**Charcoal barrel grill: product brief**

**Who and why**
- For households that cook outdoors for six to ten people and want both slow roasting and direct grilling on one charcoal grill.
- Refuelling is the usual complaint: food has to come off first. Ours must take fuel and give up its ash with the food left in place.

**Cooking**
- At least 0.3 m² of grate, all of it covered when the lid is shut, 700 to 950 mm above the ground.
- Holds 5 litres of briquettes, 40 mm and larger.
- Heat can be set from 120 to 250 °C.

**Handling**
- Lid: lifts with at most 50 N, stays open by itself, takes a 60 N push when open, and can be gripped with a bare hand.
- Refuelling: at most 60 N of pull. The fire must stay shut in against a 150 N tug.
- At least 0.2 m² for dishes, yet the cook must be able to step close to the food. Any surface for dishes or storage carries 100 N.
- One person moves it over paving, lifting at most 200 N.

**Limits**
- In use, lid shut: 1350 long, 900 deep, 1350 mm high.
- Mass at most 65 kg.
- Stays upright on a 10° slope with the lid open.
- Lives outdoors; rain and fat must not collect in the firebox.

**Business**
- 20,000 a year.
- Factory cost at most 120 euros.
- Sold flat-packed; the buyer assembles it with household tools.

**Maker**
- A sheet-metal pressing and welding shop.
- No blanking tool over 1 m; tube is stocked in plain round sizes only.

**Design reasoning**

**1. What the brief loads**

- Lid open: 60 N on its handle.
- Fire shut in: 150 N outward.
- Dish surfaces: 100 N at their outer edge.
- Wheeling: about 55 kg, or 540 N, with one end lifted.
- Heat: I assume 500 °C at the coals and 300 °C at the food.

**2. Drum size follows the fire**

- The charcoal pan's floor is 184 mm wide and lies 181 mm below the axis. Its corners need a radius of √(181² + 92²) = 203 mm. A 380 mm drum would therefore be too small, though 820 mm of grate in it could give 0.3 m².
- I choose 455 mm diameter and 826 mm over the end caps.
- Three grates of 268 x 440 mm give 0.35 m². They pass the 740 mm lid opening only in pieces, so the outer two go in first.
- The food lies 819 mm above the ground, with 128 mm clear between the cooking and charcoal grates.

**3. Painted mild steel, 1.5 mm**

- Stainless costs roughly 2 euros a kilogram more. On some 40 kg of sheet and tube that is 80 of the 120 euros, so the firebox is DC01 steel with heat-resistant silicone paint.
- A 3 mm drum would last longer, but adds about 15 kg and brings the grill to 70 kg.

**4. A lid over a quarter of the drum**

- Splitting the drum in half gives a lid of about 9 kg that also carries half of each end. A curved lid over an 85° opening needs 4.3 kg of 1.9 mm sheet and leaves the ends whole for the chimney and air.
- Two 10 mm hinge pins point in opposite directions and trap the lid endwise. E-clips hold them, so the buyer can hang the lid last.
- Past its balance point the lid leans on an inverted V of 3 mm S235. The handle is 426 mm from the hinge and the stop acts about 45 mm from it, so 60 N becomes roughly 600 N. A channel inside the drum carries this between stop and hinges.
- The hinge sleeves are curled and welded shut, because their notched half bears the pin.
- The handle is a steel rod inside a 32 mm beech grip, which keeps the hand off the rod. An open wire coil would be soft and close on its rod under the lid's weight.

**5. Fuel through the end**

- A front drawer would need a second long opening below the lid's, in the wall that carries the grate ledge, table and legs. A drawer through the left end cuts only the cap.
- The pan slides on two rails and comes out 540 mm. Two louvres in its floor then meet the sill; lifted a little over 2 mm, the drawer comes right out for emptying.
- Guides leave 2 mm beside the pan and 2.5 mm over it. They hold its tail down when it overhangs.
- An L-shaped lever drops behind a catch whose 8° wedge draws the front onto the cap.
- Charcoal bars have 18 mm gaps, well under a 40 mm briquette. The three grates lie loose, with about 23 mm of play along the pan, which lets their rods grow in the heat. The rods are 258 mm long, with bars out to 4 mm from their ends, so the widest gap is 23 + 2 x 4 = 31 mm. Rods of 250 mm would leave 23 + 3 x 8 = 47 mm of play, and a gap that a briquette can fall through.

**6. Air and smoke**

- Each end has a damper with four 40° openings, about 3,900 mm² free for the two dampers together, with the tab across one opening of each already taken off. Turning it 45° takes it from shut to open, and a curved washer gives the friction that holds it.
- Twenty-one slots under the charcoal pass 8,100 mm², so the dampers remain the control.
- The chimney bore is 5,800 mm². Its cap swings aside and leaves about 5,200 mm².

**7. Room for dishes**

- Two side shelves like this one would make the grill 1,374 mm long, over the limit. I use one, 250 x 400 mm, and a folding front table of 746 x 216 mm.
- Level, the table hangs on two shoulder screws and bears on two pegs 34 mm below them. With 100 N at its front edge, 186 mm ahead, the pegs share 100 x 186 / 34 = 547 N.
- Lifted 12 mm, it clears the pegs and folds 85°. The grill's front then lies at the lid handle, 374 mm from the axis instead of 448.

**8. Stand**

- Vertical legs would stand within the drum's width. A 12° splay puts their feet 565 mm apart.
- Round tube gives the bottom panel no flat to bolt to. The legs are D-shaped, 40 x 60 mm, and closed from strip because no such tube is stocked.
- Steel wheels of 250 mm stand at the left. The hold is the shelf's outer strip, 993 mm from the wheel axis: 540 x 323 / 993 = 176 N with the centre of mass at mid-drum.

**9. Making it at 20,000 a year**

- **Shell:** its 1.4 m blank exceeds the tool limit, so it is laser cut, rolled and butt welded.
- **Caps, lid, table, shelf:** drawn or pressed, then pierced; they need generous radii and no undercuts.
- **Arms, lock, catch, hinge sleeves:** progressive dies, one thickness each.
- **Pan, rails, guides, bottom panel:** blanked and folded, with reliefs where folds meet.
- **Cooking grates:** sand cast iron, enamelled, with 8° draft.
- **Charcoal grates and rack:** cut wire, resistance welded in crossing layers.
- **Chimney and drawer handle:** stock round tube, mitred or bent.
- **Hinge pins and axles:** cold headed or extruded, then zinc plated.
- **Finish:** silicone paint on the firebox, silicone powder on legs, table and shelf.
- **Bought:** standard screws, nuts, rivets, rivet nuts, clips, washers, weld studs and thermometer; also the beech grip, turned to drawing.

**10. Order of assembly**

1. Factory: fit stiffeners, ledges and rails in the shell; weld on the caps and hinge lugs; paint; set the rivet nuts.
2. Screw on the legs, then the bottom panel; pin on the wheels.
3. Fit the table brackets and table, the right damper, then the shelf.
4. Fit the lid stop, chimney and catch.
5. Lay the charcoal grates in the drawer, slide it in and fit its lock.
6. Lay in the cooking grates and the warming rack.
7. Hang the lid, push in its two pins and snap on the clips.

**11. Check against the brief**

| Target | Verdict |
|---|---|
| Grate area, height | Met: 0.35 m², 819 mm, all inside the drum. The rear half lies behind the lid opening, and the cook must reach in under the drum's fixed roof |
| 5 litres of briquettes | Met: over 7 litres between the charcoal grates and the pan's rim. Grates that have slid along the pan leave at most 31 mm, under a 40 mm briquette |
| Refuelling with food in place | Met: the drawer and its brace pass over 14 mm below the cooking grates, which stay on their ledges |
| 120 to 250 °C | To be tested; lid and drawer shut metal to metal, without seals |
| Lid lift, 50 N | To be tested; estimated 28 N |
| Lid stays open | To be tested; estimated 13° past balance |
| 60 N on the open lid | To be tested; small spots at the hinge sleeves and the stop's screw may yield. Whether this grows with repeated pushes has to be worked out; if so, both need thicker sheet |
| Bare-hand lid grip | To be tested; beech conducts heat poorly, but the steel arms lead some to the rod inside it |
| Refuelling pull, 60 N | **Missed near full travel:** estimated 19 to 42 N over the first 300 mm, but 50 to 110 N at the stop unless the hand also lifts, which frees a burning drawer. A stop at 300 mm that only a hand latch releases must hold it; fuel then has to be raked inward. The latch's shape has to be worked out, and a place where a gloved hand reaches it with the fire lit |
| 150 N tug | To be tested; the lock is 4 mm sheet, as 3 mm would bear about 200 MPa against 235. It bears at most 200 x 3 / 4 = 150 MPa |
| Dish area | Met: 0.26 m² |
| Cook can step close | Met with the table folded, but that leaves 0.1 m² for dishes, under the 0.2 asked for. Will the client accept one or the other at a time? If not, the side shelf must grow |
| 100 N on each surface | To be tested; the table's supports are 2.28 mm sheet, as 1.52 mm would bear an estimated 180 MPa against about 200. They bear 180 x 1.52 / 2.28 = 120, under the 200 / 1.5 = 133 allowed. But DC01 is sure to reach only 140, so the supports must become S235, which allows 235 / 1.5 = 157 |
| Wheeling lift, 200 N | Met for the force, about 176 N; the shelf and its braces are to be tested under it |
| Size | Met: 1,219 x 815 x 1,204 mm |
| Mass | Met: 55 kg |
| 10° slope | To be tested; estimated to tip at 22° |
| Drainage | To be tested; the drum drains through two 10 mm holes beside its lowest line, and the pan's floor through two more. Without these it would have only the slits of its two louvres, 1.3 mm high, and two 2.5 mm notches beside its front lip, all of which ash can clog. The pan's holes lie clear of the drum's and in its inner half, still inside the drum with the drawer out 540 mm, so that no embers drop through them at the cook's feet. Carried out, the drawer can drop ash and embers through them, so they need hoods, still to be worked out |
| Flat-packed, household tools | Met for tools: screwdriver, spanner and pliers. Missed in part for packing: the welded drum ships whole. Will the client accept a carton that big? |
| 120 euros | Not costed; painted steel, stock tube and press tools serve it |

With the fire lit, the drawer handle's plates may reach 150 °C and the left damper's grip 95 °C. The cook needs gloves for both until insulated plates and a longer damper tab, still to be sized by a firing test, replace them.

The model that follows doesn't have these changes yet:

- Holding up release: drawer stop with its latch, insulated handle plates, longer damper tab, S235 table supports, hoods over the pan's drain holes; also the client's answers on the carton and the dish area.

design.py (build123d, millimetres) builds the pieces and their assembly, and ends with product, the parts list, where each made piece names the folder of its shop programs. Its other words: bodies: what moves as one, the first standing still; joins: how the copies of a body hold; joints: a tree, each at 0 in the pose drawn; after: joints that move first; holds_by: the pair that keeps a setting, or hand, or load; stops: copies that meet at the end of a range; order: each copy with the way it comes from, and how far; show: about six seconds of the product at work; carries: the load of its use; yearly: how many are made in a year; spec: the ratings, loads, sizes and flows of such a product; turn: leaves its place by turning. Part 1 of 3:

FILE: design.py
"""Charcoal barrel grill."""
import math

from build123d import *


# Sheet gauges
G20, G18, G16, G14, G13, G11 = 0.91, 1.21, 1.52, 1.9, 2.28, 3.04
DRUM_T, LID_T, SLEEVE_T, LUG_T, STOP_T, LOCK_T, CATCH_T, KNEE_T, SUPPORT_T = G16, G14, G13, G11, G11, 4, G16, G14, G13
SEAM = 0.1  # root gap of a seam, which a fixture closes for welding

M6_HOLE, M5_HOLE, M4_HOLE = 7, 5.3, 4.5
RIVET_NUT_HOLE, RIVET_NUT_HEAD = 9, 0.6
CLINCH_M6_HOLE, CLINCH_M4_HOLE = 8.7, 5.4
RIVET_HOLE, RIVET_GRIP = 4.2, 2.9
STUD_HOLE, STUD_L, STUD_WASHER_T = 7, 10, 1
SHOULDER_D, PIVOT_HOLE, WAVE_GAP = 7.9, 8.4, 0.9  # a curved washer, DIN 137 A, 0.5 thick and 1.6 high when free, is pressed to this gap
SHOULDER_L, LOCK_SHOULDER_L, TABLE_SHOULDER_L = G16 + WAVE_GAP, LOCK_T + WAVE_GAP, SUPPORT_T + WAVE_GAP
PIVOT_HEAD_D, PIVOT_HEAD_H, PIVOT_THREAD_L = 13, 4, 10
CLIP_HOLE = 3

# Drum. Heights count from its axis; angles run round it from the top toward the front.
AXIS_Z, DRUM_R, SHELL_X = 827, 227.5, 403
WINDOW_X, WINDOW_FROM, WINDOW_TO = 370, 1.5, 87  # the opening under the lid
CAP_X, CAP_DEPTH, CAP_EDGE = 413, 28, 9
CAP_R = DRUM_R + SEAM + DRUM_T
CAP_FLARE = 0.6  # the skirt opens by this much a side, and leads the shell in
DRAIN_D, DRAIN_X, DRAIN_A = 10, 250, 177.5  # two holes beside the seam let out fat and rain
LEDGE_A, LEDGE_RIVETS, LEDGE_X, LEDGE_IN = 96.2, (-300, -100, 100, 300), 390, 203
RAIL_A, RAIL_RIVETS, RAIL_X, RAIL_IN, RAIL_RAMP_W = 124.7, (-270, -100, 100, 270), 388, 127, 40
GUIDE_X, GUIDE_L, GUIDE_FLANGE, GUIDE_PLAY, GUIDE_LIFT = -230, 240, 14, 2, 2.5  # on each rail, beside and over the pan's rim
LEAD_ROOT, LEAD_L, LEAD_A = 5, 14, 25  # tabs at the ends of rails and guides lead the pan in
RIVET_LAND = 9  # flange on each side of a row of rivets

# Stiffeners: gauge, width, depth, length. The first two lead the lid's push from its stop to the hinges, the third takes the lock's pull.
HINGE_RIB, HINGE_RIB_A = (G18, 68, 16, 790), -7.3
LID_RIB, LID_RIB_A = (G16, 20, 13, 600), 5
CAP_RIB, CAP_RIB_Z = (G18, 20, 15, 410), 10
DOUBLER_W, DOUBLER_FROM, DOUBLER_TO = 66, 99.3, 122  # inside the shell, behind a table bracket
BACKING_T, BACKING = G13, (40, 130)  # spreads a shelf brace's load over the right cap

# Lid
LID_X, LID_ARC, LID_CORNER = 383, 95, 8
LID_MID, LID_R = LID_ARC / 2, DRUM_R + 0.15  # room for the paint
PANEL_X, PANEL_ARC, PANEL_STEP = 347, 78, 2.5
PANEL_MID, PANEL_R = 46.5, LID_R + LID_T - PANEL_STEP
DIAL_A, DIAL_D, DIAL_H, DIAL_FACE_D, DIAL_HOLE, SEAT_D = 35.5, 76, 5, 64, 60, 78
SEAT_R = PANEL_R - 3.6  # flat seat of the thermometer
STRAP_L, STRAP_W = 76, 22
BADGE_X, BADGE_A, BADGE_W, BADGE_H, BADGE_STUDS = 286, 75.3, 110, 56, 60
HINGE_Y, SLEEVE_R, SLEEVE_X, SLEEVE_L, SLEEVE_NOTCH = 18, 5.4, 227, 48, 150
SLEEVE_CURL = 313  # the curl closes on its tail and is welded there, so that its notched half bears the pin
HINGE_Z = LID_R + SLEEVE_T + SLEEVE_R
HINGE_PIN_D, HINGE_PIN_L, SPIGOT_D, SPIGOT_L, SPIGOT_HOLE = 10, 47, 6, 5.5, 6.6
NECK_D = 8  # across the corners of the spigot's square neck, which keys the pin in the lug
CIRCLIP_D, CIRCLIP_OUT, CIRCLIP_T, CIRCLIP_AT = 5, 11, 0.7, LUG_T + 0.3
CIRCLIP_GROOVE = CIRCLIP_T + 0.05
LUG_X, LUG_R, LUG_PEAK, LUG_TAIL = SLEEVE_X - 0.8, 8, (16, 6.5), (40, -12)
STOP_W, STOP_FOOT_Y, STOP_APEX, STOP_SCREW_A = 35, 9, (50.5, 278.5), -19
STOP_HOOK_W, STOP_HOOK_L, STOP_SLOT, STOP_SLOT_Y = 22, 12, 7.2, 10
LID_OPEN = 134.25

# Lid handle
ARM_A, ARM_X, ARM_FOOT_W, ARM_FOOT_L, ARM_NOSE = 73.5, 119.5, 45, 80, 27
ARM_BOLTS = ((84, 21), (104, 21), (104, -21))
PAD_X, PAD_W, PAD_L, PAD_R = 94, 38, 60, PANEL_R + 0.5  # flat pads under the arms
ROD_DROP, ROD_OUT, ROD_D, ROD_X, ROD_WASHER_T = 84, 109, 12, 131, 2.5
ROD_CLIP_X = ARM_X + ROD_WASHER_T + 2
HANDLE_GRIP_D, HANDLE_GRIP_L = 32, 232  # a wooden sleeve on the rod, between the arms

# Chimney
FLUE_D, FLUE_WALL, FLUE_Z, FLUE_OUT, FLUE_H = 88.9, 1.5, 150, 69, 206
FLANGE_R, FLANGE_H, FLANGE_BOLT = 71, 112, 57
GASKET_T, GASKET_SQUEEZED = 2, 1.7
FLUE_CAP_D, FLUE_CAP_NECK, FLUE_CAP_GRIP = 100, 28, 62
CAP_STUD_D, CAP_STUD_BODY, CAP_SHOULDER_D, CAP_THREAD_L = 10, 12, 7, 6.6
CAP_STUD_Y = FLUE_D / 2 - FLUE_WALL - CAP_STUD_D / 2
SPRING_D, SPRING_WIRE, SPRING_FITTED, SPRING_FREE = 9.3, 1, 7, 12.5
DOME_THREAD = 7.2
CAP_SHOULDER_L = G16 + SPRING_FITTED  # the dome nut is tightened on this shoulder

# Dampers and grips
VENT_Z, DAMPER_D, VENT_IN, VENT_OUT, VENT_ARC, DAMPER_POSE = -92, 98, 12, 43, 40, -4
DAMPER_TAB_R, DAMPER_TAB_OFF, DAMPER_TAB_H = 29, 3, 14
GRIP_W, GRIP_T, GRIP_L, GRIP_RIBS, GRIP_RIB = 35, 8, 22, 10, 2
TAB_W, TAB_IN, TAB_BARB, GRIP_FIT = 16, 10, 1, 0.6  # the barbed tab inside a grip

# Drawer. On an end wall x runs to the right and y up, as seen from outside.
FRONT_R, FRONT_TOP = 213, -19
PAN_FLOOR, PAN_SHELF, PAN_STEP, PAN_TOP, PAN_L = -180, -155, -134.4, -108, 798
PAN = ((92, PAN_FLOOR), (110, PAN_SHELF), (122, PAN_SHELF), (122, PAN_STEP), (149, PAN_STEP), (149, PAN_TOP))
MOUTH_R, MOUTH_TOP, MOUTH_FLOOR = 206, -25, PAN_FLOOR - 1  # the sill lies just under the pan's floor
AIR_SLOT, AIR_SLOTS, AIR_PITCH, AIR_RISE = (50, 8), 9, 84, 0.6  # in the pan's slopes, at this share of their height: over the ash and under the grates
LOUVRE, LOUVRE_X = (30, 24, 2.5), 50  # across, along, high: two in the pan's floor meet the sill, and pass it when the drawer is lifted
PAN_LIP_W, PAN_LIP_H = 168, 26
PAN_DRAINS = ((40, -590), (-40, -730))  # across, along: clear of the drum's drains, and inside the drum when the drawer is out
PAN_SCREWS = ((-65, -166), (65, -166))
BRACE_W, BRACE_TOP, BRACE_FLANGE, BRACE_WINDOW = 288, -30, 20, (92, 72)
PULL_X, PULL_Z, PULL_OUT, PULL_D, PULL_WALL, PULL_BEND = 125, -74, 99, 25, 1.5, 50
PULL_PLATE, PULL_SCREW, BOSS_D, BOSS_H = (60, 78), 28, 32, 1
PULL_VENT = 6  # vents the welded tube
PULL_SCREWS = [(x, PULL_Z + z) for x in (-PULL_X, PULL_X) for z in (-PULL_SCREW, PULL_SCREW)]
PULL_LEG = PULL_OUT - G16 - G14 - BOSS_H
LOCK_PIVOT, LOCK_W, LOCK_TAIL, LOCK_TOP, LOCK_REACH, LOCK_LIP, LOCK_TAB = (-55, -48), 30, 13, 82, 88, 9.5, 62
CATCH_X, CATCH_W, CATCH_LOW, CATCH_JOG, CATCH_TOP, CATCH_WEDGE = 5, 50, -15, (1, 4.5), 23, 8
CATCH_SCREWS = ((CATCH_X - 15, -7), (CATCH_X + 15, -7))
LOCK_REST = 7  # here the lock's arm is wedged behind the catch's lip, with the drawer drawn shut
LOCK_OPEN, DRAWER_OUT = 53.4, 540

# Grates and warming rack
GRATE_W, GRATE_L, GRATE_T, GRATE_BAR, GRATE_SLOTS, GRATE_ROWS, GRATE_DRAFT, GRATE_GAP, FINGER_D = 268, 440, 7, 6.5, 12, 3, 8, 1.5, 34
COAL_D, COAL_BARS, COAL_PITCH, COAL_BAR_L, COAL_ROD_L, COAL_ROD_Y, COAL_GAP = 6, 11, 24.4, 238, 258, 116, 1
RACK_D, RACK_L, RACK_WIRES, RACK_PITCH, RACK_Y, RACK_Z = 6, 732, 6, 22, 145, 68
RACK_ENDS, RACK_PEGS, RACK_CROSS_L, RACK_PEG_L, RACK_HOLE = 361, 180, 122, 138, 8
RACK_A = -math.degrees(math.acos((RACK_Z + RACK_D / 2) / DRUM_R))
HANGER_Y, HANGER_L, HANGER_W, HANGER_H, HANGER_LIP, HANGER_NOTCHES = 85, 210, 36, 16, 22, (-80, -40, 40, 80)

# Stand. Heights count from the floor.
LEG_X, LEG_FOOT_Y, SPLAY, LEG_W, LEG_DEPTH, WHEEL_LEG_END = 323, 282.5, 12, 40, 60, 102
LEG_SEAM, LEG_NUT_HOLE = 12.5, RIVET_NUT_HOLE + 0.1  # the seam lies in the flat back; the hole has room for the powder
LEG_SCREWS = ((0, 119.5), (-30, 138.5), (30, 138.5))
LEG_PLATE_W, LEG_PLATE_FROM, LEG_PLATE_WAIST, LEG_PLATE_TO = 80, 115, 129, 143
PLATE_R = DRUM_R + RIVET_NUT_HEAD + 0.05  # curved plates bear on the heads of the rivet nuts
FOOT_W, FOOT_L, FOOT_BACK, FOOT_DRAIN = 56, 77, 8, 5
WHEEL_D, WHEEL_W, WHEEL_Y, HUB_D, HUB_BORE, HUB_L = 250, 40, 343, 18, 12, 42
SPOKES, SPOKE_IN, SPOKE_OUT, SPOKE_SPREAD, SPOKE_CORNER = 5, 37, 101, 34, 9
BUSH_L, WHEEL_PLAY, AXLE_D, AXLE_HEAD_D, AXLE_HEAD_H, AXLE_TIP = 68, 0.4, 11.7, 17, 3, 6
AXLE_HOLE_AT = HUB_L + BUSH_L + 2 * WHEEL_PLAY + 2
FLOOR_Z, FLOOR_X, FLOOR_H, FLOOR_LIP, FLOOR_SCREW_Z = 214, 339, 28, 10, 200
FLOOR_HOLES, FLOOR_PITCH, FLOOR_HOLE = (21, 14), 32, 10

# Front table and side shelf
TRAY_H, TRAY_CORNER, TRAY_EDGE, TRAY_PITCH, TRAY_HOLE = 27, 25, 5, 30, 9
TABLE, TABLE_HOLES, TABLE_Y, TABLE_Z = (746, 216), (24, 6), -340, -35
TABLE_STUD_X, TABLE_STUD_Y = 277, (-282, -400)
FOLD_Y, FOLD_Z, FOLD_LIFT, FOLD_ANGLE = -262, -55, 12, 85
PEG_BACK, PEG_DOWN, PEG_D, PEG_L, PEG_HEAD_D, PEG_HEAD_H = 12, 34, 8, 10, 12, 2.5
SUPPORT_X, SUPPORT_L, SUPPORT_HEEL, SUPPORT_TAB, SUPPORT_LIP, SUPPORT_LOBE = 297, 162, 24, (28, 20), 9, 30
NOTCH_RAMP = 45  # the notch's rear wall rides up the peg
SUPPORT_LOW = PEG_D / 2 - FOLD_LIFT - PEG_BACK * math.sin(math.radians(FOLD_ANGLE)) - PEG_DOWN * math.cos(math.radians(FOLD_ANGLE))
BRACKET_X, BRACKET_W, BRACKET_FROM, BRACKET_WAIST, BRACKET_TO, CHEEK_FROM = 275, 58, 100.3, 115.5, 121, 106.5
BRACKET_SCREWS = ((-11, 103), (11, 103), (0, 118.5))
SHELF, SHELF_HOLES, SHELF_X, SHELF_Z = (250, 400), (7, 12), 562, 59
STRIP, STRIP_SCREWS = (190, 32), (-65, 65)  # welded strips for the shelf's return flanges; the outer one is the hold for wheeling the grill
STRIP_Y = SHELF[1] / 2 - G20 - STRIP[1] / 2
KNEE_Y, KNEE_L, KNEE_H, KNEE_TIP, KNEE_NOSE, KNEE_EDGE = 197, 255, 110, 29, 25, 4
KNEE_PANEL, KNEE_STEP = ((29, -15, 8), (238, -15, 5), (29, -84, 8)), 2.5
KNEE_FLANGE, KNEE_LIP, KNEE_SCREW_IN, KNEE_SCREWS, KEYHOLE = 30, 8, 17, (-20, -86), 13
KNEE_TOP = SHELF_Z - TRAY_H

UP = (Align.CENTER, Align.CENTER, Align.MIN)
DOWN = (Align.CENTER, Align.CENTER, Align.MAX)
SIDES = (-1, 1)
LEG = Pos(0, -LEG_FOOT_Y, 0) * Rot(-SPLAY, 0, 0)  # a front leg: z runs up its flat back
LEG_NUT = LEG * Pos(0, 0, FLOOR_SCREW_Z / math.cos(math.radians(SPLAY))) * Rot(-90, 0, 0)


def around(x, angle, r):
    """A place round the drum's axis, z pointing outward."""
    return Rot(angle, 0, 0) * Pos(x, 0, r)


def yz(angle, r, along=0):
    """A point of the drum's cross section, shifted along the tangent."""
    at = (around(0, angle, r) * Pos(0, along)).position
    return at.Y, at.Z


# Places that several pieces share
FLANGE_MID = DRUM_R - RIVET_GRIP + G18 / 2
LEG_NUTS = [(sx * LEG_X + x, sy * a) for sx in SIDES for sy in (1, -1) for x, a in LEG_SCREWS]
BRACKET_NUTS = [(s * BRACKET_X + x, a) for s in SIDES for x, a in BRACKET_SCREWS]
RIVETS = [(x, s * a) for a, row in ((LEDGE_A, LEDGE_RIVETS), (RAIL_A, RAIL_RIVETS)) for s in (1, -1) for x in row]
LEGS = [Pos(s * LEG_X, 0, 0) * Rot(0, 0, turn) for s in SIDES for turn in (0, 180)]
PANEL_NUTS = [place * LEG_NUT for place in LEGS]
FLANGE_BOLTS = [(s * FLANGE_BOLT, FLUE_Z) for s in SIDES]
KNEE_BOLTS = [(s * (KNEE_Y - KNEE_SCREW_IN), KNEE_TOP + z) for s in SIDES for z in KNEE_SCREWS]
DAMPER_GRIP = Rot(0, 0, -VENT_ARC / 2) * Pos(-DAMPER_TAB_OFF, DAMPER_TAB_R, DAMPER_TAB_H - TAB_IN) * Rot(0, 0, 90)
LOCK_GRIP, FLUE_GRIP = Pos(LOCK_TAB, LOCK_TOP, LOCK_LIP), Pos(0, -FLUE_CAP_GRIP, G16 / 2) * Rot(90, 0, 0)
STUB_L = FLUE_OUT - GASKET_SQUEEZED - G14
PAN_SECTION = [(-x, y) for x, y in PAN[::-1]] + list(PAN)
AIR_AT = Vector(PAN[0]) + (Vector(PAN[1]) - Vector(PAN[0])) * AIR_RISE
LOUVRES = [(s * LOUVRE_X, PAN_FLOOR - G18 / 2, -DRAWER_OUT - DRUM_T - LOUVRE[1] / 2) for s in SIDES]
RAIL_Z, GUIDE_Y = PAN_STEP - G18, PAN[-1][0] + GUIDE_PLAY + G18
ARM_SEAT, DIAL_SEAT = around(0, ARM_A, PAD_R), around(0, DIAL_A, SEAT_R)
ARM_HOLES = [ARM_SEAT * Pos(s * x, y) for s in SIDES for x, y in ARM_BOLTS]
BADGE_HOLES = [around(BADGE_X + s * BADGE_STUDS / 2, BADGE_A, PANEL_R) for s in SIDES]
LID_HOLES = [(DIAL_HOLE, DIAL_SEAT), *[(M6_HOLE, place) for place in ARM_HOLES], *[(STUD_HOLE, place) for place in BADGE_HOLES]]


def arc(angle, r):
    return math.radians(angle) * r


def outline(*corners):
    """A face through corners (x, y, radius)."""
    with BuildSketch() as face:
        Polygon(*[c[:2] for c in corners], align=None)
        for x, y, r in corners:
            if r:
                fillet(face.vertices().sort_by_distance((x, y, 0))[0], r)
    return face.sketch.face() if face.sketch.face().normal_at().Z > 0 else -face.sketch.face()


def folded(t, *points):
    """The section of a strip whose middle runs through points, bent at an inside radius of one thickness."""
    with BuildSketch() as section:
        with BuildLine():
            FilletPolyline(*points, radius=1.5 * t)
        trace(line_width=t)
    return section.sketch


def wedge(start, end, r=300):
    """A sector of the drum's cross section."""
    with BuildSketch() as sector:
        with BuildLine():
            ThreePointArc(yz(start, r), yz((start + end) / 2, r), yz(end, r))
            Polyline(yz(end, r), (0, 0), yz(start, r))
        make_face()
    return sector.sketch


def rolled(plan, middle, r, t, holes=(), d=M6_HOLE):
    """A plate rolled to an inside radius r round the drum's axis, with holes (x, angle); plan is its outline as seen at the middle angle."""
    skin = Solid.make_cylinder(r, 2 * CAP_X, Plane((-CAP_X, 0, 0), x_dir=(0, 1, 0), z_dir=(1, 0, 0))).faces().filter_by(GeomType.CYLINDER)[0]
    with BuildPart() as plate:
        thicken((skin & Solid.extrude(around(0, middle, 0) * plan.face(), Vector(0, *yz(middle, 2 * r)))).face(), t)
        for x, angle in holes:
            with Locations(around(x, angle, r)):
                Hole(d / 2, 2 * t)
    return plate.part


def wire(d, length):
    with BuildPart() as rod:
        Cylinder(d / 2, length)
    return rod.part


def tube(d, bore, length):
    with BuildPart() as ring:
        Cylinder(d / 2, length, align=UP)
        Cylinder(bore / 2, length, align=UP, mode=Mode.SUBTRACT)
    return ring.part


def drawn(plan, depth, edge, inset):
    """The solid inside a drawn tray's skin, inset from its outer face; the tray's floor is z = 0 and it opens downward."""
    with BuildPart() as form:
        with BuildSketch(Plane.XY.offset(-inset)):
            add(plan)
            if inset:
                offset(amount=-inset)
        extrude(amount=inset - depth)
        fillet(form.edges().group_by(Axis.Z)[-1], edge - inset)
    return form.part


def barbs(grip, width):
    """A saw-tooth notch in each edge of the tab that a grip is pushed onto."""
    with BuildPart() as notches:
        with BuildSketch(Plane(grip * Rot(90, 0, 0))):
            Polygon((width / 2, 3), (width / 2 + 1, 3), (width / 2 + 1, 7), (width / 2 - TAB_BARB, 7), align=None)
            mirror(about=Plane.YZ)
        extrude(amount=0.6 * LOCK_T, both=True)
    return notches.part


# Drum

def make_shell():
    rivet_nuts = LEG_NUTS + BRACKET_NUTS + [(0, STOP_SCREW_A)]
    pegs, drains = [(s * RACK_PEGS, RACK_A) for s in SIDES], [(s * DRAIN_X, DRAIN_A) for s in SIDES]
    with BuildPart() as shell:
        with BuildSketch(Plane.YZ):
            Circle(DRUM_R)
            Circle(DRUM_R - DRUM_T, mode=Mode.SUBTRACT)
            with Locations((0, -DRUM_R)):
                Rectangle(SEAM, 4 * DRUM_T, mode=Mode.SUBTRACT)
        extrude(amount=SHELL_X, both=True)
        with BuildSketch(Plane.YZ):
            add(wedge(WINDOW_FROM, WINDOW_TO))
        extrude(amount=WINDOW_X, both=True, mode=Mode.SUBTRACT)
        for d, places in ((RIVET_NUT_HOLE, rivet_nuts), (RIVET_HOLE, RIVETS), (RACK_HOLE, pegs), (DRAIN_D, drains)):
            with Locations(*[around(x, a, DRUM_R) for x, a in places]):
                Hole(d / 2, 4 * DRUM_T)
        with BuildSketch(Plane(around(0, -math.degrees(STOP_SLOT_Y / DRUM_R), DRUM_R))):
            RectangleRounded(STOP_HOOK_W + 2, STOP_SLOT, 1)
        extrude(amount=4 * DRUM_T, both=True, mode=Mode.SUBTRACT)
    return shell.part


def cap_form(inset):
    r = CAP_R - inset
    with BuildPart() as form:
        with BuildSketch(Plane.XZ):
            add(outline((0, -CAP_DEPTH, 0), (r + CAP_FLARE, -CAP_DEPTH, 0), (r - CAP_FLARE * (CAP_EDGE - inset) / (CAP_DEPTH - CAP_EDGE), -inset, CAP_EDGE - inset), (0, -inset, 0)))
        revolve(axis=Axis.Z)
    return form.part


def vents(turn):
    """Four sector openings round a pivot."""
    half = math.radians(VENT_ARC / 2)
    with BuildSketch() as one:
        Polygon((0, 0), (2 * VENT_OUT, -2 * VENT_OUT * math.tan(half)), (2 * VENT_OUT, 2 * VENT_OUT * math.tan(half)), align=None)
        Circle(VENT_OUT, mode=Mode.INTERSECT)
        Circle(VENT_IN, mode=Mode.SUBTRACT)
        fillet(one.vertices(), G16)
    with BuildSketch() as four:
        with PolarLocations(0, 4, turn):
            add(one.sketch)
    return four.sketch


def circles(d, places):
    with BuildSketch() as holes:
        with Locations(*places):
            Circle(d / 2)
    return holes.sketch

def make_left_cap():
    with BuildPart() as cap:
        add(cap_form(0))
        add(cap_form(DRUM_T), mode=Mode.SUBTRACT)
        with BuildSketch() as openings:
            Circle(MOUTH_R)
            with Locations((0, (MOUTH_TOP + MOUTH_FLOOR) / 2)):
                Rectangle(2 * CAP_R, MOUTH_TOP - MOUTH_FLOOR, mode=Mode.INTERSECT)
            fillet(openings.vertices(), 3)
            add(circles(FLUE_D - 2 * FLUE_WALL, [(0, FLUE_Z)]))
            add(circles(CLINCH_M6_HOLE, FLANGE_BOLTS))
            add(circles(CLINCH_M4_HOLE, CATCH_SCREWS))
        extrude(amount=-DRUM_T, mode=Mode.SUBTRACT)
    return cap.part


def make_right_cap():
    with BuildPart() as cap:
        add(cap_form(0))
        add(cap_form(DRUM_T), mode=Mode.SUBTRACT)
        with BuildSketch():
            with Locations((0, VENT_Z)):
                add(vents(45 + DAMPER_POSE))
                Circle(M5_HOLE / 2)
            add(circles(M6_HOLE, KNEE_BOLTS))
        extrude(amount=-DRUM_T, mode=Mode.SUBTRACT)
    return cap.part

def make_backing_plate():
    with BuildPart() as plate:
        with BuildSketch():
            RectangleRounded(*BACKING, 6)
            add(circles(CLINCH_M6_HOLE, [(0, s * (KNEE_SCREWS[0] - KNEE_SCREWS[1]) / 2) for s in SIDES]), mode=Mode.SUBTRACT)
        extrude(amount=BACKING_T)
    return plate.part


def channel(t, width, depth, length):
    """A stiffener along x, welded by the edges of its legs, which lie at z = 0."""
    y, z = (width - t) / 2, t / 2 - depth
    with BuildPart() as rib:
        with BuildSketch(Plane.YZ):
            add(folded(t, (-y, 0), (-y, z), (y, z), (y, 0)))
        extrude(amount=length / 2, both=True)
    return rib.part


def make_hinge_rib():
    return channel(*HINGE_RIB)


def make_lid_rib():
    return channel(*LID_RIB)


def make_cap_rib():
    return channel(*CAP_RIB)


def runner(angle, half_length, rivets, *points):
    """A folded strip along the front wall, with its flange under a row of rivets."""
    with BuildPart() as strip:
        with BuildSketch(Plane.YZ):
            add(folded(G18, *points))
        extrude(amount=half_length, both=True)
        with Locations(*[around(x, angle, FLANGE_MID) for x in rivets]):
            Hole(RIVET_HOLE / 2, G18)
    return strip.part


def make_ledge():
    y, z = yz(LEDGE_A, FLANGE_MID, RIVET_LAND)
    return runner(LEDGE_A, LEDGE_X, LEDGE_RIVETS, yz(LEDGE_A, FLANGE_MID, 1 - RIVET_LAND), (y, z), (-LEDGE_IN, z))


def lead_ins(plane, half_length, width):
    """A tab at each end of a flange whose middle plane is the plane's xz; both are bent toward its y."""
    root = half_length + LEAD_ROOT
    with BuildPart() as tabs:
        for s in SIDES:
            with BuildSketch(plane):
                add(folded(G18, (s * half_length, 0), (s * root, 0), (s * (root + LEAD_L * math.cos(math.radians(LEAD_A))), LEAD_L * math.sin(math.radians(LEAD_A)))))
        extrude(amount=width / 2, both=True)
    return tabs.part


def make_rail():
    below = (yz(RAIL_A, FLANGE_MID)[1] - RAIL_Z) / math.sin(math.radians(RAIL_A))
    with BuildPart() as rail:
        add(runner(RAIL_A, RAIL_X, RAIL_RIVETS, yz(RAIL_A, FLANGE_MID, RIVET_LAND - 1), yz(RAIL_A, FLANGE_MID, -below), (-RAIL_IN, RAIL_Z)))
        add(lead_ins(Plane((0, -RAIL_IN - RAIL_RAMP_W / 2, RAIL_Z), x_dir=(1, 0, 0), z_dir=(0, 1, 0)), RAIL_X, RAIL_RAMP_W))
    return rail.part


def make_drawer_guide():
    """A Z along x whose foot lies on the front rail: its web steers the pan, and its top keeps the pan's tail down."""
    foot, top, tab = PAN_STEP, PAN_TOP + GUIDE_LIFT + G18 / 2, GUIDE_FLANGE - 3 * G18
    with BuildPart() as guide:
        with BuildSketch(Plane.YZ):
            add(folded(G18, (-GUIDE_Y - GUIDE_FLANGE, foot), (-GUIDE_Y, foot), (-GUIDE_Y, top), (GUIDE_FLANGE - GUIDE_Y, top)))
        extrude(amount=GUIDE_L / 2, both=True)
        add(lead_ins(Plane((0, -GUIDE_Y, (foot + top) / 2), x_dir=(1, 0, 0), z_dir=(0, 0, -1)), GUIDE_L / 2, top - foot - 6 * G18))
        add(lead_ins(Plane((0, GUIDE_FLANGE - GUIDE_Y - tab / 2, top), x_dir=(1, 0, 0), z_dir=(0, -1, 0)), GUIDE_L / 2, tab))
    return guide.part


def make_rack_bracket():
    """x stands out from the end wall; the rack lies on the lip, at z = 0."""
    top = HANGER_H - G18 / 2
    with BuildPart() as bracket:
        with BuildSketch(Plane.XZ):
            add(folded(G18, (G18 / 2, -2), (G18 / 2, top), (HANGER_W, top), (HANGER_W, -G18 / 2), (HANGER_W + HANGER_LIP, -G18 / 2)))
        extrude(amount=HANGER_L / 2, both=True)
        with Locations(*[(HANGER_W, y, top) for y in HANGER_NOTCHES]):  # notches for skewers
            Box(16, 8, 14, mode=Mode.SUBTRACT)
    return bracket.part


# Lid

def lid_form(skin):
    """The solid under the lid's inner face (skin = 0) or outer face (skin = LID_T); the lid's middle is up."""
    r, sunk, shift = LID_R + skin, LID_T - skin, skin * math.tan(math.radians(22.5))
    low, half, mid = r - PANEL_STEP, PANEL_X - shift, PANEL_MID - LID_MID
    with BuildPart() as panel:
        with BuildSketch():
            Polygon((PANEL_STEP - half, low), (half - PANEL_STEP, low), (half + 1, r + 1), (-half - 1, r + 1), align=None)
        revolve(axis=Axis.X)
        with BuildSketch(Plane.YZ):
            ends = [[yz(mid + s * PANEL_ARC / 2, r + k, s * (shift - k)) for k in (-20, 60)] for s in SIDES]
            Polygon(ends[0][0], ends[0][1], (0, 2 * r), ends[1][1], ends[1][0], align=None)
        extrude(amount=LID_X, both=True, mode=Mode.INTERSECT)
    with BuildPart() as form:
        with BuildSketch(Plane.YZ):
            add(wedge(-60, 60, r))
        extrude(amount=LID_X + 30, both=True)
        add(panel.part, mode=Mode.SUBTRACT)
        with Locations(around(0, DIAL_A - LID_MID, SEAT_R - sunk)):
            Cone(SEAT_D / 2 + 1 - shift, SEAT_D / 2 + 6 - shift, 5, align=UP, mode=Mode.SUBTRACT)
        for s in SIDES:
            with BuildSketch(Plane(around(s * PAD_X, ARM_A - LID_MID, PAD_R - sunk))):
                RectangleRounded(PAD_W + 2 * shift, PAD_L + 2 * shift, 6 + shift)
            extrude(amount=-4, taper=-45)
    return form.part


def make_lid():
    with BuildPart() as lid:
        add(lid_form(LID_T))
        add(lid_form(0), mode=Mode.SUBTRACT)
        with BuildSketch(Plane.YZ):
            add(wedge(-LID_MID, LID_MID))
        extrude(amount=LID_X + 1, both=True, mode=Mode.INTERSECT)
        with BuildSketch():
            RectangleRounded(2 * LID_X, 2 * yz(-LID_MID, LID_R + LID_T + 0.6)[0], LID_CORNER)
        extrude(amount=2 * DRUM_R, mode=Mode.INTERSECT)
        for d, place in LID_HOLES:
            with Locations(Rot(-LID_MID, 0, 0) * place):
                Hole(d / 2, 4 * LID_T)
    return lid.part


def make_sleeve_right():
    with BuildPart() as sleeve:
        with BuildSketch(Plane.YZ):
            with BuildLine():
                tail = Line((-HINGE_Y, -SLEEVE_R - SLEEVE_T / 2), (0, -SLEEVE_R - SLEEVE_T / 2))
                JernArc(tail @ 1, tail % 1, SLEEVE_R + SLEEVE_T / 2, SLEEVE_CURL)
            trace(line_width=SLEEVE_T)
        extrude(amount=SLEEVE_L)
        with BuildSketch(Plane.YZ):
            add(wedge(-160, SLEEVE_NOTCH - 160, 2 * SLEEVE_R))
        extrude(amount=SLEEVE_L / 2, mode=Mode.SUBTRACT)
    return sleeve.part


def make_sleeve_left():
    return mirror(make_sleeve_right(), Plane.YZ)


def make_hinge_lug():
    """A flat eye for the hinge pin, with a tail along the drum; the hinge's axis is x."""
    low = 2 * LUG_TAIL[1]
    with BuildPart() as lug:
        with BuildSketch(Plane.YZ):
            add(outline((-LUG_R, low, 0), (LUG_TAIL[0], low, 0), (*LUG_TAIL, 2), (*LUG_PEAK, 3), (-LUG_R, LUG_R + 1, LUG_R)))
            RectangleRounded(SPIGOT_HOLE, SPIGOT_HOLE, 1, mode=Mode.SUBTRACT)
            with Locations((-HINGE_Y, -HINGE_Z)):  # its foot follows the drum
                Circle(DRUM_R, mode=Mode.SUBTRACT)
        extrude(amount=-LUG_T)
    return lug.part


def make_hinge_pin():
    """Its shoulder lies at the lug, and its neck floats in the lug's hole, so that the lid finds its own seat."""
    with BuildPart() as pin:
        Cylinder(HINGE_PIN_D / 2, HINGE_PIN_L, align=UP)
        chamfer(pin.edges().group_by(Axis.Z)[-1], 1)
        Cylinder(SPIGOT_D / 2, SPIGOT_L, align=DOWN)
        with BuildSketch():
            Circle(NECK_D / 2)
            Rectangle(SPIGOT_D, SPIGOT_D, mode=Mode.INTERSECT)
        extrude(amount=-LUG_T)
        with Locations((0, 0, -CIRCLIP_AT - CIRCLIP_GROOVE)):
            add(tube(SPIGOT_D, CIRCLIP_D, CIRCLIP_GROOVE), mode=Mode.SUBTRACT)
    return pin.part


def make_lid_stop():
    hook, tail = DRUM_R - DRUM_T - STOP_T / 2 - 0.2, DRUM_R + RIVET_NUT_HEAD + STOP_T / 2
    with BuildPart() as stop:
        with BuildSketch(Plane.YZ):
            add(folded(STOP_T, (STOP_FOOT_Y - STOP_HOOK_L, hook), (STOP_FOOT_Y, hook), STOP_APEX, yz(STOP_SCREW_A, tail, -13.5), yz(STOP_SCREW_A, tail, 10)))
        extrude(amount=STOP_W / 2, both=True)
        lean = math.degrees(math.atan2(STOP_APEX[0] - STOP_FOOT_Y, STOP_APEX[1] - hook))
        with Locations(*[Pos(s * STOP_HOOK_W, STOP_FOOT_Y, hook) * Rot(-lean, 0, 0) * Pos(0, 0, 5.5) for s in SIDES]):  # shoulders beside the hook
            Box(STOP_HOOK_W, 3 * STOP_HOOK_L, 2 * STOP_HOOK_L, align=DOWN, mode=Mode.SUBTRACT)
        with Locations(around(0, STOP_SCREW_A, tail)):
            Hole(M6_HOLE / 2, STOP_T)
    return stop.part


def make_arm_right():
    """Its foot stands on z = 0."""
    half, root, nose = ARM_FOOT_L / 2, 2.5 * G11, Vector(-ROD_DROP, ROD_OUT)
    with BuildPart() as arm:
        with BuildSketch(Plane.XZ):
            add(folded(G11, (ARM_X - ARM_FOOT_W, G11 / 2), (ARM_X - G11 / 2, G11 / 2), (ARM_X - G11 / 2, ROD_OUT + ARM_NOSE)))
        extrude(amount=ROD_DROP + ARM_NOSE, both=True)
        with BuildSketch(Plane.YZ):
            with BuildLine():
                top, low = (tangent_point(Vector(s * half, root), nose, s * ARM_NOSE) for s in (1, -1))
                Polyline(low, (-half, root), (-half, 0), (half, 0), (half, root), top)
                TangentArc(top, low, tangent=top - (half, root))
            make_face()
            add(circles(ROD_D + 0.5, [nose]), mode=Mode.SUBTRACT)
        extrude(amount=ARM_X, mode=Mode.INTERSECT)
        fillet(arm.edges().filter_by(Axis.Z).group_by(Axis.X)[0], 5)
        with Locations(*ARM_BOLTS):
            Hole(M6_HOLE / 2, G11)
    return arm.part


def tangent_point(start, centre, r):
    """Where a line from start touches a circle; the sign of r picks the side."""
    back = start - centre
    return centre + back.normalized().rotate(Axis.Z, math.copysign(math.degrees(math.acos(abs(r) / back.length)), r)) * abs(r)


def make_arm_left():
    return mirror(make_arm_right(), Plane.YZ)


def make_handle_rod():
    with BuildPart() as rod:
        Cylinder(ROD_D / 2, 2 * ROD_X)
        chamfer(rod.edges().filter_by(GeomType.CIRCLE), 0.5)
        with Locations(*[Pos(0, 0, s * ROD_CLIP_X) * Rot(0, 90, 0) for s in SIDES]):
            Hole(CLIP_HOLE / 2)
    return rod.part


def make_handle_grip():
    with BuildPart() as grip:
        Cylinder(HANDLE_GRIP_D / 2, HANDLE_GRIP_L)
        fillet(grip.edges().filter_by(GeomType.CIRCLE), 5)
        Hole((ROD_D + 0.5) / 2)
    return grip.part


def make_strap():
    with BuildPart() as strap:
        with BuildSketch():
            RectangleRounded(STRAP_L, STRAP_W, 8)
            Circle(M6_HOLE / 2, mode=Mode.SUBTRACT)
        extrude(amount=G18)
    return strap.part


def make_badge():
    with BuildSketch() as plan:
        RectangleRounded(BADGE_W, BADGE_H, 4)
    return rolled(plan.sketch, BADGE_A, PANEL_R, G16)


# Chimney

def mitred(length):
    """A tube up from z = 0, whose top is mitred through its axis at that length and is longest at +y."""
    with BuildPart() as pipe:
        add(tube(FLUE_D, FLUE_D - 2 * FLUE_WALL, length + FLUE_D))
        split(bisect_by=Plane((0, 0, length), z_dir=(0, -1, 1)), keep=Keep.BOTTOM)
    return pipe.part


def make_stub():
    return mitred(STUB_L)


def make_stack():
    return mitred(FLUE_H)


def flange(t):
    with BuildPart() as plate:
        with BuildSketch() as plan:
            Circle(FLANGE_R)
            Rectangle(2 * FLANGE_R + 1, FLANGE_H, mode=Mode.INTERSECT)
            fillet(plan.vertices().filter_by(lambda v: abs(v.Y) > 1), 12)
            Circle(FLUE_D / 2 - FLUE_WALL, mode=Mode.SUBTRACT)
            add(circles(M6_HOLE, [(s * FLANGE_BOLT, 0) for s in SIDES]), mode=Mode.SUBTRACT)
        extrude(amount=t)
    return plate.part


def make_flue_flange():
    return flange(G14)


def make_gasket():
    return flange(GASKET_T)


def make_flue_cap():
    with BuildPart() as cap:
        with BuildSketch() as plan:
            Circle(FLUE_CAP_D / 2)
            RectangleRounded(FLUE_CAP_NECK, FLUE_CAP_GRIP, 2, align=(Align.CENTER, Align.MAX))
            RectangleRounded(TAB_W, FLUE_CAP_GRIP + TAB_IN, 2, align=(Align.CENTER, Align.MAX))
            fillet(plan.vertices().filter_by(lambda v: v.Y < 0 and abs(math.hypot(v.X, v.Y) - FLUE_CAP_D / 2) < 0.01), 6)
            add(circles(CAP_SHOULDER_D + 0.5, [(0, CAP_STUD_Y)]), mode=Mode.SUBTRACT)
        extrude(amount=G16)
        add(barbs(FLUE_GRIP, TAB_W), mode=Mode.SUBTRACT)
    return cap.part


def make_cap_stud():
    """An M6 shoulder stud whose body is welded inside the stack's mouth."""
    with BuildPart() as stud:
        Cylinder(CAP_STUD_D / 2, CAP_STUD_BODY, align=DOWN)
        Cylinder(CAP_SHOULDER_D / 2, CAP_SHOULDER_L, align=UP)
        Cylinder(2.7, CAP_SHOULDER_L + 1, align=UP)  # the thread's run-out
        with Locations((0, 0, CAP_SHOULDER_L + 1)):
            Cylinder(3, CAP_THREAD_L - 1, align=UP)
        chamfer(stud.edges().group_by(Axis.Z)[-1], 0.6)
    return stud.part


def make_cap_spring():
    # the room that its coils take
    return tube(SPRING_D, SPRING_D - 2 * SPRING_WIRE, SPRING_FITTED)


# Dampers and drawer

def make_damper():
    """Its tab is bent up out of the top opening."""
    with BuildPart() as damper:
        with BuildSketch():
            Circle(DAMPER_D / 2)
            add(vents(0), mode=Mode.SUBTRACT)
            Circle(PIVOT_HOLE / 2, mode=Mode.SUBTRACT)
        extrude(amount=G16)
        with BuildSketch(Plane(Rot(0, 0, -VENT_ARC / 2) * Pos(0, DAMPER_TAB_R) * Rot(90, 0, 0))):
            add(folded(G16, (1, G16 / 2), (-DAMPER_TAB_OFF, G16 / 2), (-DAMPER_TAB_OFF, DAMPER_TAB_H)))
        extrude(amount=TAB_W / 2, both=True)
        fillet(damper.edges().group_by(Axis.Z)[-1].sort_by(SortBy.LENGTH)[:2], 2)
        add(barbs(DAMPER_GRIP, TAB_W), mode=Mode.SUBTRACT)
    return damper.part


def ribbed_grip(t):
    """It is pushed along -z onto a tab of that thickness, and a bead snaps behind each barb; the ribs run over its tip."""
    with BuildPart() as grip:
        with BuildSketch(Plane.YZ):
            add(outline((0.7 - GRIP_T / 2, 0, 0), (GRIP_T / 2 - 0.7, 0, 0), (GRIP_T / 2 - 0.7, GRIP_L - 0.7, 1), (0.7 - GRIP_T / 2, GRIP_L - 0.7, 1)))
        extrude(amount=GRIP_W / 2 - 1, both=True)
        for k in range(GRIP_RIBS):
            with BuildSketch(Plane.YZ.offset(k * (GRIP_W - GRIP_RIB) / (GRIP_RIBS - 1) - GRIP_W / 2)):
                add(outline((-GRIP_T / 2, 0, 0), (GRIP_T / 2, 0, 0), (GRIP_T / 2, GRIP_L, 1.5), (-GRIP_T / 2, GRIP_L, 1.5)))
            extrude(amount=GRIP_RIB)
        Box(TAB_W - GRIP_FIT, t - GRIP_FIT / 2, TAB_IN, align=UP, mode=Mode.SUBTRACT)
        add(barbs(Pos(), TAB_W - GRIP_FIT))
    return grip.part


def make_grip():
    return ribbed_grip(G16)


def make_lock_grip():
    return ribbed_grip(LOCK_T)


def shoulder_screw(shoulder):
    """A pan-head shoulder screw, M5; the shoulder seats on z = 0."""
    with BuildPart() as screw:
        with Locations((0, 0, shoulder)):
            add(pan_head(PIVOT_HEAD_D, PIVOT_HEAD_H))
        Cylinder(SHOULDER_D / 2, shoulder, align=UP)
        Cylinder(2.5, PIVOT_THREAD_L, align=DOWN)
        chamfer(screw.edges().group_by(Axis.Z)[0], 0.5)
    return screw.part


def make_pivot_screw():
    return shoulder_screw(SHOULDER_L)


def make_lock_screw():
    return shoulder_screw(LOCK_SHOULDER_L)


def make_table_screw():
    return shoulder_screw(TABLE_SHOULDER_L)


def folded_pan():
    with BuildPart() as pan:
        with BuildSketch():
            add(folded(G18, *PAN_SECTION))
        extrude(amount=-PAN_L)
        with BuildSketch(Plane.XZ.offset(-PAN_FLOOR)):  # relief for the lip, and drains
            RectangleRounded(PAN_LIP_W + 5, 10, 1)
            add(circles(DRAIN_D, PAN_DRAINS))
        extrude(amount=G18, both=True, mode=Mode.SUBTRACT)
        with BuildSketch(Plane.YZ):
            add(folded(G18, (PAN_FLOOR, -6), (PAN_FLOOR, -G18 / 2), (PAN_FLOOR + PAN_LIP_H, -G18 / 2)))
        extrude(amount=PAN_LIP_W / 2, both=True)
        with Locations(*PAN_SCREWS):
            Hole(CLINCH_M6_HOLE / 2, G18)
        for s in SIDES:
            with BuildSketch(Plane((s * AIR_AT.X, AIR_AT.Y, -PAN_L / 2), x_dir=(0, 0, 1), z_dir=(s * (PAN_SHELF - PAN_FLOOR), PAN[0][0] - PAN[1][0], 0))):
                with GridLocations(AIR_PITCH, 0, AIR_SLOTS, 1):
                    SlotOverall(*AIR_SLOT)
        extrude(amount=G18, both=True, mode=Mode.SUBTRACT)
    return pan.part

def make_pan():
    across, along, high = LOUVRE
    with BuildPart() as hood:  # a square edge toward the sill, and a ramp behind it
        with BuildSketch(Plane.YZ):
            Polygon((0, -along / 2), (0, along / 2), (-high, along / 2), align=None)
        extrude(amount=across / 2, both=True)
        with BuildSketch():
            Polygon((-across / 2, 0), (high - across / 2, -high), (across / 2 - high, -high), (across / 2, 0), align=None)
        extrude(amount=along / 2, both=True, mode=Mode.INTERSECT)
    with BuildPart() as pan:
        add(folded_pan())
        with Locations(*LOUVRES):
            add(hood.part)
            with Locations((0, G18)):
                add(hood.part, mode=Mode.SUBTRACT)
    return pan.part


def make_pan_end():
    with BuildPart() as end:
        with BuildSketch():
            add(outline(*[(x, y, 1.5 * G18) for x, y in PAN_SECTION]))
            with Locations(*[(k * (AIR_SLOT[0] + AIR_SLOT[1]), AIR_AT.Y) for k in (-1, 0, 1)]):
                SlotOverall(*AIR_SLOT, mode=Mode.SUBTRACT)
        extrude(amount=-G18)
    return end.part

def make_drawer_brace():
    low = PAN_STEP + G18
    with BuildPart() as brace:
        with BuildSketch(Plane.YZ):
            add(folded(G18, (low, -BRACE_FLANGE), (low, -G18 / 2), (BRACE_TOP, -G18 / 2), (BRACE_TOP, -BRACE_FLANGE)))
        extrude(amount=BRACE_W / 2, both=True)
        with BuildSketch():
            with Locations((0, VENT_Z + 2)):
                RectangleRounded(*BRACE_WINDOW, 20)
            add(circles(CLINCH_M6_HOLE, PULL_SCREWS))
            add(circles(M6_HOLE, [LOCK_PIVOT]))
        extrude(amount=-G18, mode=Mode.SUBTRACT)
    return brace.part


def make_drawer_front():
    with BuildPart() as front:
        with BuildSketch() as plan:
            Circle(FRONT_R)
            split(bisect_by=Plane.XZ.offset(-FRONT_TOP))
            fillet(plan.vertices(), 4)
            with Locations((0, VENT_Z)):
                add(vents(45 + DAMPER_POSE), mode=Mode.SUBTRACT)
            add(circles(M6_HOLE, [*PULL_SCREWS, *PAN_SCREWS]), mode=Mode.SUBTRACT)
            add(circles(M5_HOLE, [LOCK_PIVOT, (0, VENT_Z)]), mode=Mode.SUBTRACT)
        extrude(amount=G16)
    return front.part


def make_drawer_handle():
    with BuildPart() as handle:
        with BuildLine(Plane.XZ):
            FilletPolyline((-PULL_X, 0), (-PULL_X, PULL_LEG), (PULL_X, PULL_LEG), (PULL_X, 0), radius=PULL_BEND)
        with BuildSketch():
            with Locations((-PULL_X, 0)):
                Circle(PULL_D / 2)
                Circle(PULL_D / 2 - PULL_WALL, mode=Mode.SUBTRACT)
        sweep()
    return handle.part


def make_handle_plate():
    with BuildPart() as plate:
        with BuildSketch():
            RectangleRounded(*PULL_PLATE, 4)
            add(circles(M6_HOLE, [(0, s * PULL_SCREW) for s in SIDES]), mode=Mode.SUBTRACT)
        extrude(amount=G14)
        with Locations((0, 0, G14)):
            Cone(BOSS_D / 2 + BOSS_H, BOSS_D / 2, BOSS_H, align=UP)
        Cone(BOSS_D / 2 + BOSS_H, BOSS_D / 2, BOSS_H, align=UP, mode=Mode.SUBTRACT)
        Hole(PULL_VENT / 2)
    return plate.part


def make_lock():
    """It turns about z; its arm lies behind the catch."""
    half, under, tip = LOCK_W / 2, LOCK_REST - LOCK_PIVOT[1], LOCK_LIP + TAB_IN
    with BuildPart() as lock:
        with BuildSketch(Plane.YZ):
            add(folded(LOCK_T, (-LOCK_TAIL, LOCK_T / 2), (LOCK_TOP, LOCK_T / 2), (LOCK_TOP, tip)))
        extrude(amount=LOCK_REACH, both=True)
        with BuildSketch():
            add(outline((-half, -LOCK_TAIL, 3), (half, -LOCK_TAIL, 3), (half, under, 5), (LOCK_REACH, under, 3), (LOCK_REACH, LOCK_TOP + LOCK_T, 0), (-half, LOCK_TOP + LOCK_T, 0)))
            Circle(PIVOT_HOLE / 2, mode=Mode.SUBTRACT)
        extrude(amount=tip, mode=Mode.INTERSECT)
        with BuildSketch(Plane.XZ):
            left, right = LOCK_TAB - TAB_W / 2, LOCK_TAB + TAB_W / 2
            add(outline((-half, 0, 0), (LOCK_REACH, 0, 0), (LOCK_REACH, LOCK_LIP, 2), (right, LOCK_LIP, 0), (right, tip, 2), (left, tip, 2), (left, LOCK_LIP, 0), (-half, LOCK_LIP, 2)))
        extrude(amount=2 * LOCK_TOP, both=True, mode=Mode.INTERSECT)
        add(barbs(LOCK_GRIP, TAB_W), mode=Mode.SUBTRACT)
    return lock.part


def make_catch():
    """Its lip leans out, and wedges the lock's arm toward the cap."""
    slope, seat = math.tan(math.radians(CATCH_WEDGE)), G16 + LOCK_T + CATCH_T / 2 / math.cos(math.radians(CATCH_WEDGE))
    lip = [(y, seat + slope * (y - LOCK_REST)) for y in (CATCH_JOG[1], CATCH_TOP)]
    with BuildPart() as catch:
        with BuildSketch(Plane.YZ.offset(CATCH_X)):
            add(folded(CATCH_T, (CATCH_LOW, CATCH_T / 2), (CATCH_JOG[0], CATCH_T / 2), *lip))
        extrude(amount=CATCH_W / 2, both=True)
        fillet(catch.edges().filter_by(lambda e: abs(e.length - CATCH_T) < 0.01 and not CATCH_LOW + 1 < e.center().Y < CATCH_TOP - 1), 3)
        with Locations(*CATCH_SCREWS):
            Hole(M4_HOLE / 2)
    return catch.part


# Grates and warming rack

def make_cooking_grate():
    pitch_x, pitch_y = (GRATE_W - GRATE_BAR) / GRATE_SLOTS, (GRATE_L - GRATE_BAR) / GRATE_ROWS
    finger = (0, GRATE_BAR + FINGER_D / 2 - GRATE_L / 2)
    with BuildPart() as grate:
        with BuildSketch() as plan:
            RectangleRounded(GRATE_W, GRATE_L, 5)
            with GridLocations(pitch_x, pitch_y, GRATE_SLOTS, GRATE_ROWS):
                RectangleRounded(pitch_x - GRATE_BAR, pitch_y - GRATE_BAR, 4, mode=Mode.SUBTRACT)
            with Locations(finger):
                RectangleRounded(2 * pitch_x, FINGER_D + 2 * GRATE_BAR, 1)
                SlotOverall(2 * pitch_x - GRATE_BAR, FINGER_D, mode=Mode.SUBTRACT)
        extrude(Face(plan.face().outer_wire()), GRATE_T, dir=(0, 0, 1), taper=GRATE_DRAFT)
        extrude([Face(w) for w in plan.face().inner_wires()], GRATE_T, dir=(0, 0, 1), taper=-GRATE_DRAFT, mode=Mode.SUBTRACT)
    return grate.part


def make_coal_bar():
    return wire(COAL_D, COAL_BAR_L)


def make_coal_rod():
    return wire(COAL_D, COAL_ROD_L)


def make_rack_wire():
    return wire(RACK_D, RACK_L)


def make_rack_cross_wire():
    return wire(RACK_D, RACK_CROSS_L)


def make_rack_peg_wire():
    return wire(RACK_D, RACK_PEG_L)


# Stand

def leg(low, bush):
    """A tube of D section, from that height up to its plate."""
    w, side, cope = (LEG_W - G18) / 2, LEG_DEPTH - LEG_W / 2, PLATE_R + G11 + 0.45
    with BuildLine(Plane(LEG).offset(-1)) as middle:
        FilletPolyline((LEG_SEAM, -G18 / 2), (-w, -G18 / 2), (-w, -side), radius=1.5 * G18)
        ThreePointArc((-w, -side), (0, -side - w), (w, -side))
        FilletPolyline((w, -side), (w, -G18 / 2), (LEG_SEAM + SEAM, -G18 / 2), radius=1.5 * G18)
    cuts = [Pos(0, 0, AXIS_Z) * Rot(0, 90, 0) * wire(2 * cope, 2 * LEG_W), Pos(0, 0, low - WHEEL_D / 2) * wire(4 * WHEEL_Y, WHEEL_D), LEG_NUT * wire(LEG_NUT_HOLE, 4 * G18)]
    if bush:
        cuts.append(Pos(0, 0, WHEEL_D / 2) * Rot(90, 0, 0) * wire(HUB_D + 0.7, 2 * WHEEL_Y))
    skin = Shell.extrude(middle.wire(), Plane(LEG).z_dir * AXIS_Z).cut(*cuts)
    with BuildPart() as post:
        thicken(skin.faces(), G18 / 2, both=True)
    return post.part


def make_wheel_leg():
    return leg(WHEEL_LEG_END, True)


def make_foot_leg():
    return leg(G11 + 0.15, False)


def make_leg_plate():
    half, middle = LEG_PLATE_W / 2, LEG_PLATE_WAIST
    top, low = (PLATE_R * math.sin(math.radians(middle - a)) for a in (LEG_PLATE_FROM, LEG_PLATE_TO))
    plan = outline((-half, low, 6), (half, low, 6), (half, 0, 40), (14, top, 14), (-14, top, 14), (-half, 0, 40))
    return rolled(plan, middle, PLATE_R, G11, LEG_SCREWS)


def make_foot():
    half = FOOT_W / 2
    with BuildPart() as foot:
        with BuildSketch():
            with Locations((0, FOOT_BACK + half - FOOT_L)):
                Circle(half)
            add(outline((-half, FOOT_BACK, 3), (-half, FOOT_BACK + half - FOOT_L, 0), (half, FOOT_BACK + half - FOOT_L, 0), (half, FOOT_BACK, 3)))
            add(circles(FOOT_DRAIN, [(0, -LEG_DEPTH / 4), (0, -3 * LEG_DEPTH / 4)]), mode=Mode.SUBTRACT)
        extrude(amount=G11)
    return foot.part


def make_axle_bush():
    return tube(HUB_D, HUB_BORE, BUSH_L)


def make_hub():
    return tube(HUB_D, HUB_BORE, HUB_L)


def make_rim():
    with BuildPart() as rim:
        with BuildSketch():
            Circle(WHEEL_D / 2)
            Circle(WHEEL_D / 2 - G11, mode=Mode.SUBTRACT)
            with Locations((0, -WHEEL_D / 2)):
                Rectangle(SEAM, 4 * G11, mode=Mode.SUBTRACT)
        extrude(amount=WHEEL_W / 2, both=True)
    return rim.part


def make_wheel_disc():
    wide = SPOKE_OUT * math.tan(math.radians(SPOKE_SPREAD))
    with BuildSketch() as window:
        Polygon((SPOKE_IN, 0), (SPOKE_IN + SPOKE_OUT, -wide), (SPOKE_IN + SPOKE_OUT, wide), align=None)
        Circle(SPOKE_OUT, mode=Mode.INTERSECT)
        fillet(window.vertices().filter_by(lambda v: v.X < SPOKE_OUT - 1), SPOKE_CORNER)
    with BuildPart() as disc:
        with BuildSketch():
            Circle(WHEEL_D / 2 - G11 - SEAM / 2)
            Circle(HUB_D / 2 + SEAM, mode=Mode.SUBTRACT)
            with PolarLocations(0, SPOKES, -90):
                add(window.sketch, mode=Mode.SUBTRACT)
        extrude(amount=G11 / 2, both=True)
    return disc.part


def make_axle():
    with BuildPart() as pin:
        Cylinder(AXLE_HEAD_D / 2, AXLE_HEAD_H, align=UP)
        Cylinder(AXLE_D / 2, AXLE_HOLE_AT + AXLE_TIP, align=DOWN)
        chamfer(pin.edges().group_by(Axis.Z)[0] + pin.edges().group_by(Axis.Z)[-1], 0.8)
        with Locations(Pos(0, 0, -AXLE_HOLE_AT) * Rot(0, 90, 0)):
            Hole(CLIP_HOLE / 2)
    return pin.part


def grid(count, pitch, d):
    return [Wire.make_circle(d / 2, Plane(place)) for place in GridLocations(pitch, pitch, *count).local_locations]


def make_bottom_panel():
    """Its long flanges lie on the rivet nuts of the splayed legs."""
    top, low, end = FLOOR_Z - G20 / 2, FLOOR_Z - FLOOR_H, FLOOR_X - G20 / 2
    y_top, y_low = (LEG_FOOT_Y - z * math.tan(math.radians(SPLAY)) - (RIVET_NUT_HEAD + G20 / 2) / math.cos(math.radians(SPLAY)) for z in (top, low))
    side = [(y_low - FLOOR_LIP, low), (y_low, low), (y_top, top)]
    with BuildPart() as panel:
        with BuildSketch(Plane.YZ):
            add(folded(G20, *side, *[(-y, z) for y, z in side[::-1]]))
        extrude(amount=FLOOR_X - 3 * G20, both=True)
        with BuildSketch(Plane.XZ):
            add(folded(G20, (-end, low), (-end, top), (end, top), (end, low)))
        extrude(amount=y_top - 2 * G20, both=True)
        with Locations(*PANEL_NUTS):
            Hole(M6_HOLE / 2, 4 * G20)
        extrude([Face(w).moved(Pos(0, 0, FLOOR_Z)) for w in grid(FLOOR_HOLES, FLOOR_PITCH, FLOOR_HOLE)], -G20, mode=Mode.SUBTRACT)
    return panel.part


# Front table and side shelf

def tray_form(size, inset):
    with BuildSketch() as plan:
        RectangleRounded(*size, TRAY_CORNER)
    return drawn(plan.sketch, TRAY_H, TRAY_EDGE, inset)


def tray(size, holes):
    with BuildPart() as top:
        add(tray_form(size, 0))
        add(tray_form(size, G20), mode=Mode.SUBTRACT)
        extrude([Face(w) for w in grid(holes, TRAY_PITCH, TRAY_HOLE)], -G20, mode=Mode.SUBTRACT)
    return top.part


def make_table():
    return tray(TABLE, TABLE_HOLES)


def make_shelf():
    return tray(SHELF, SHELF_HOLES)
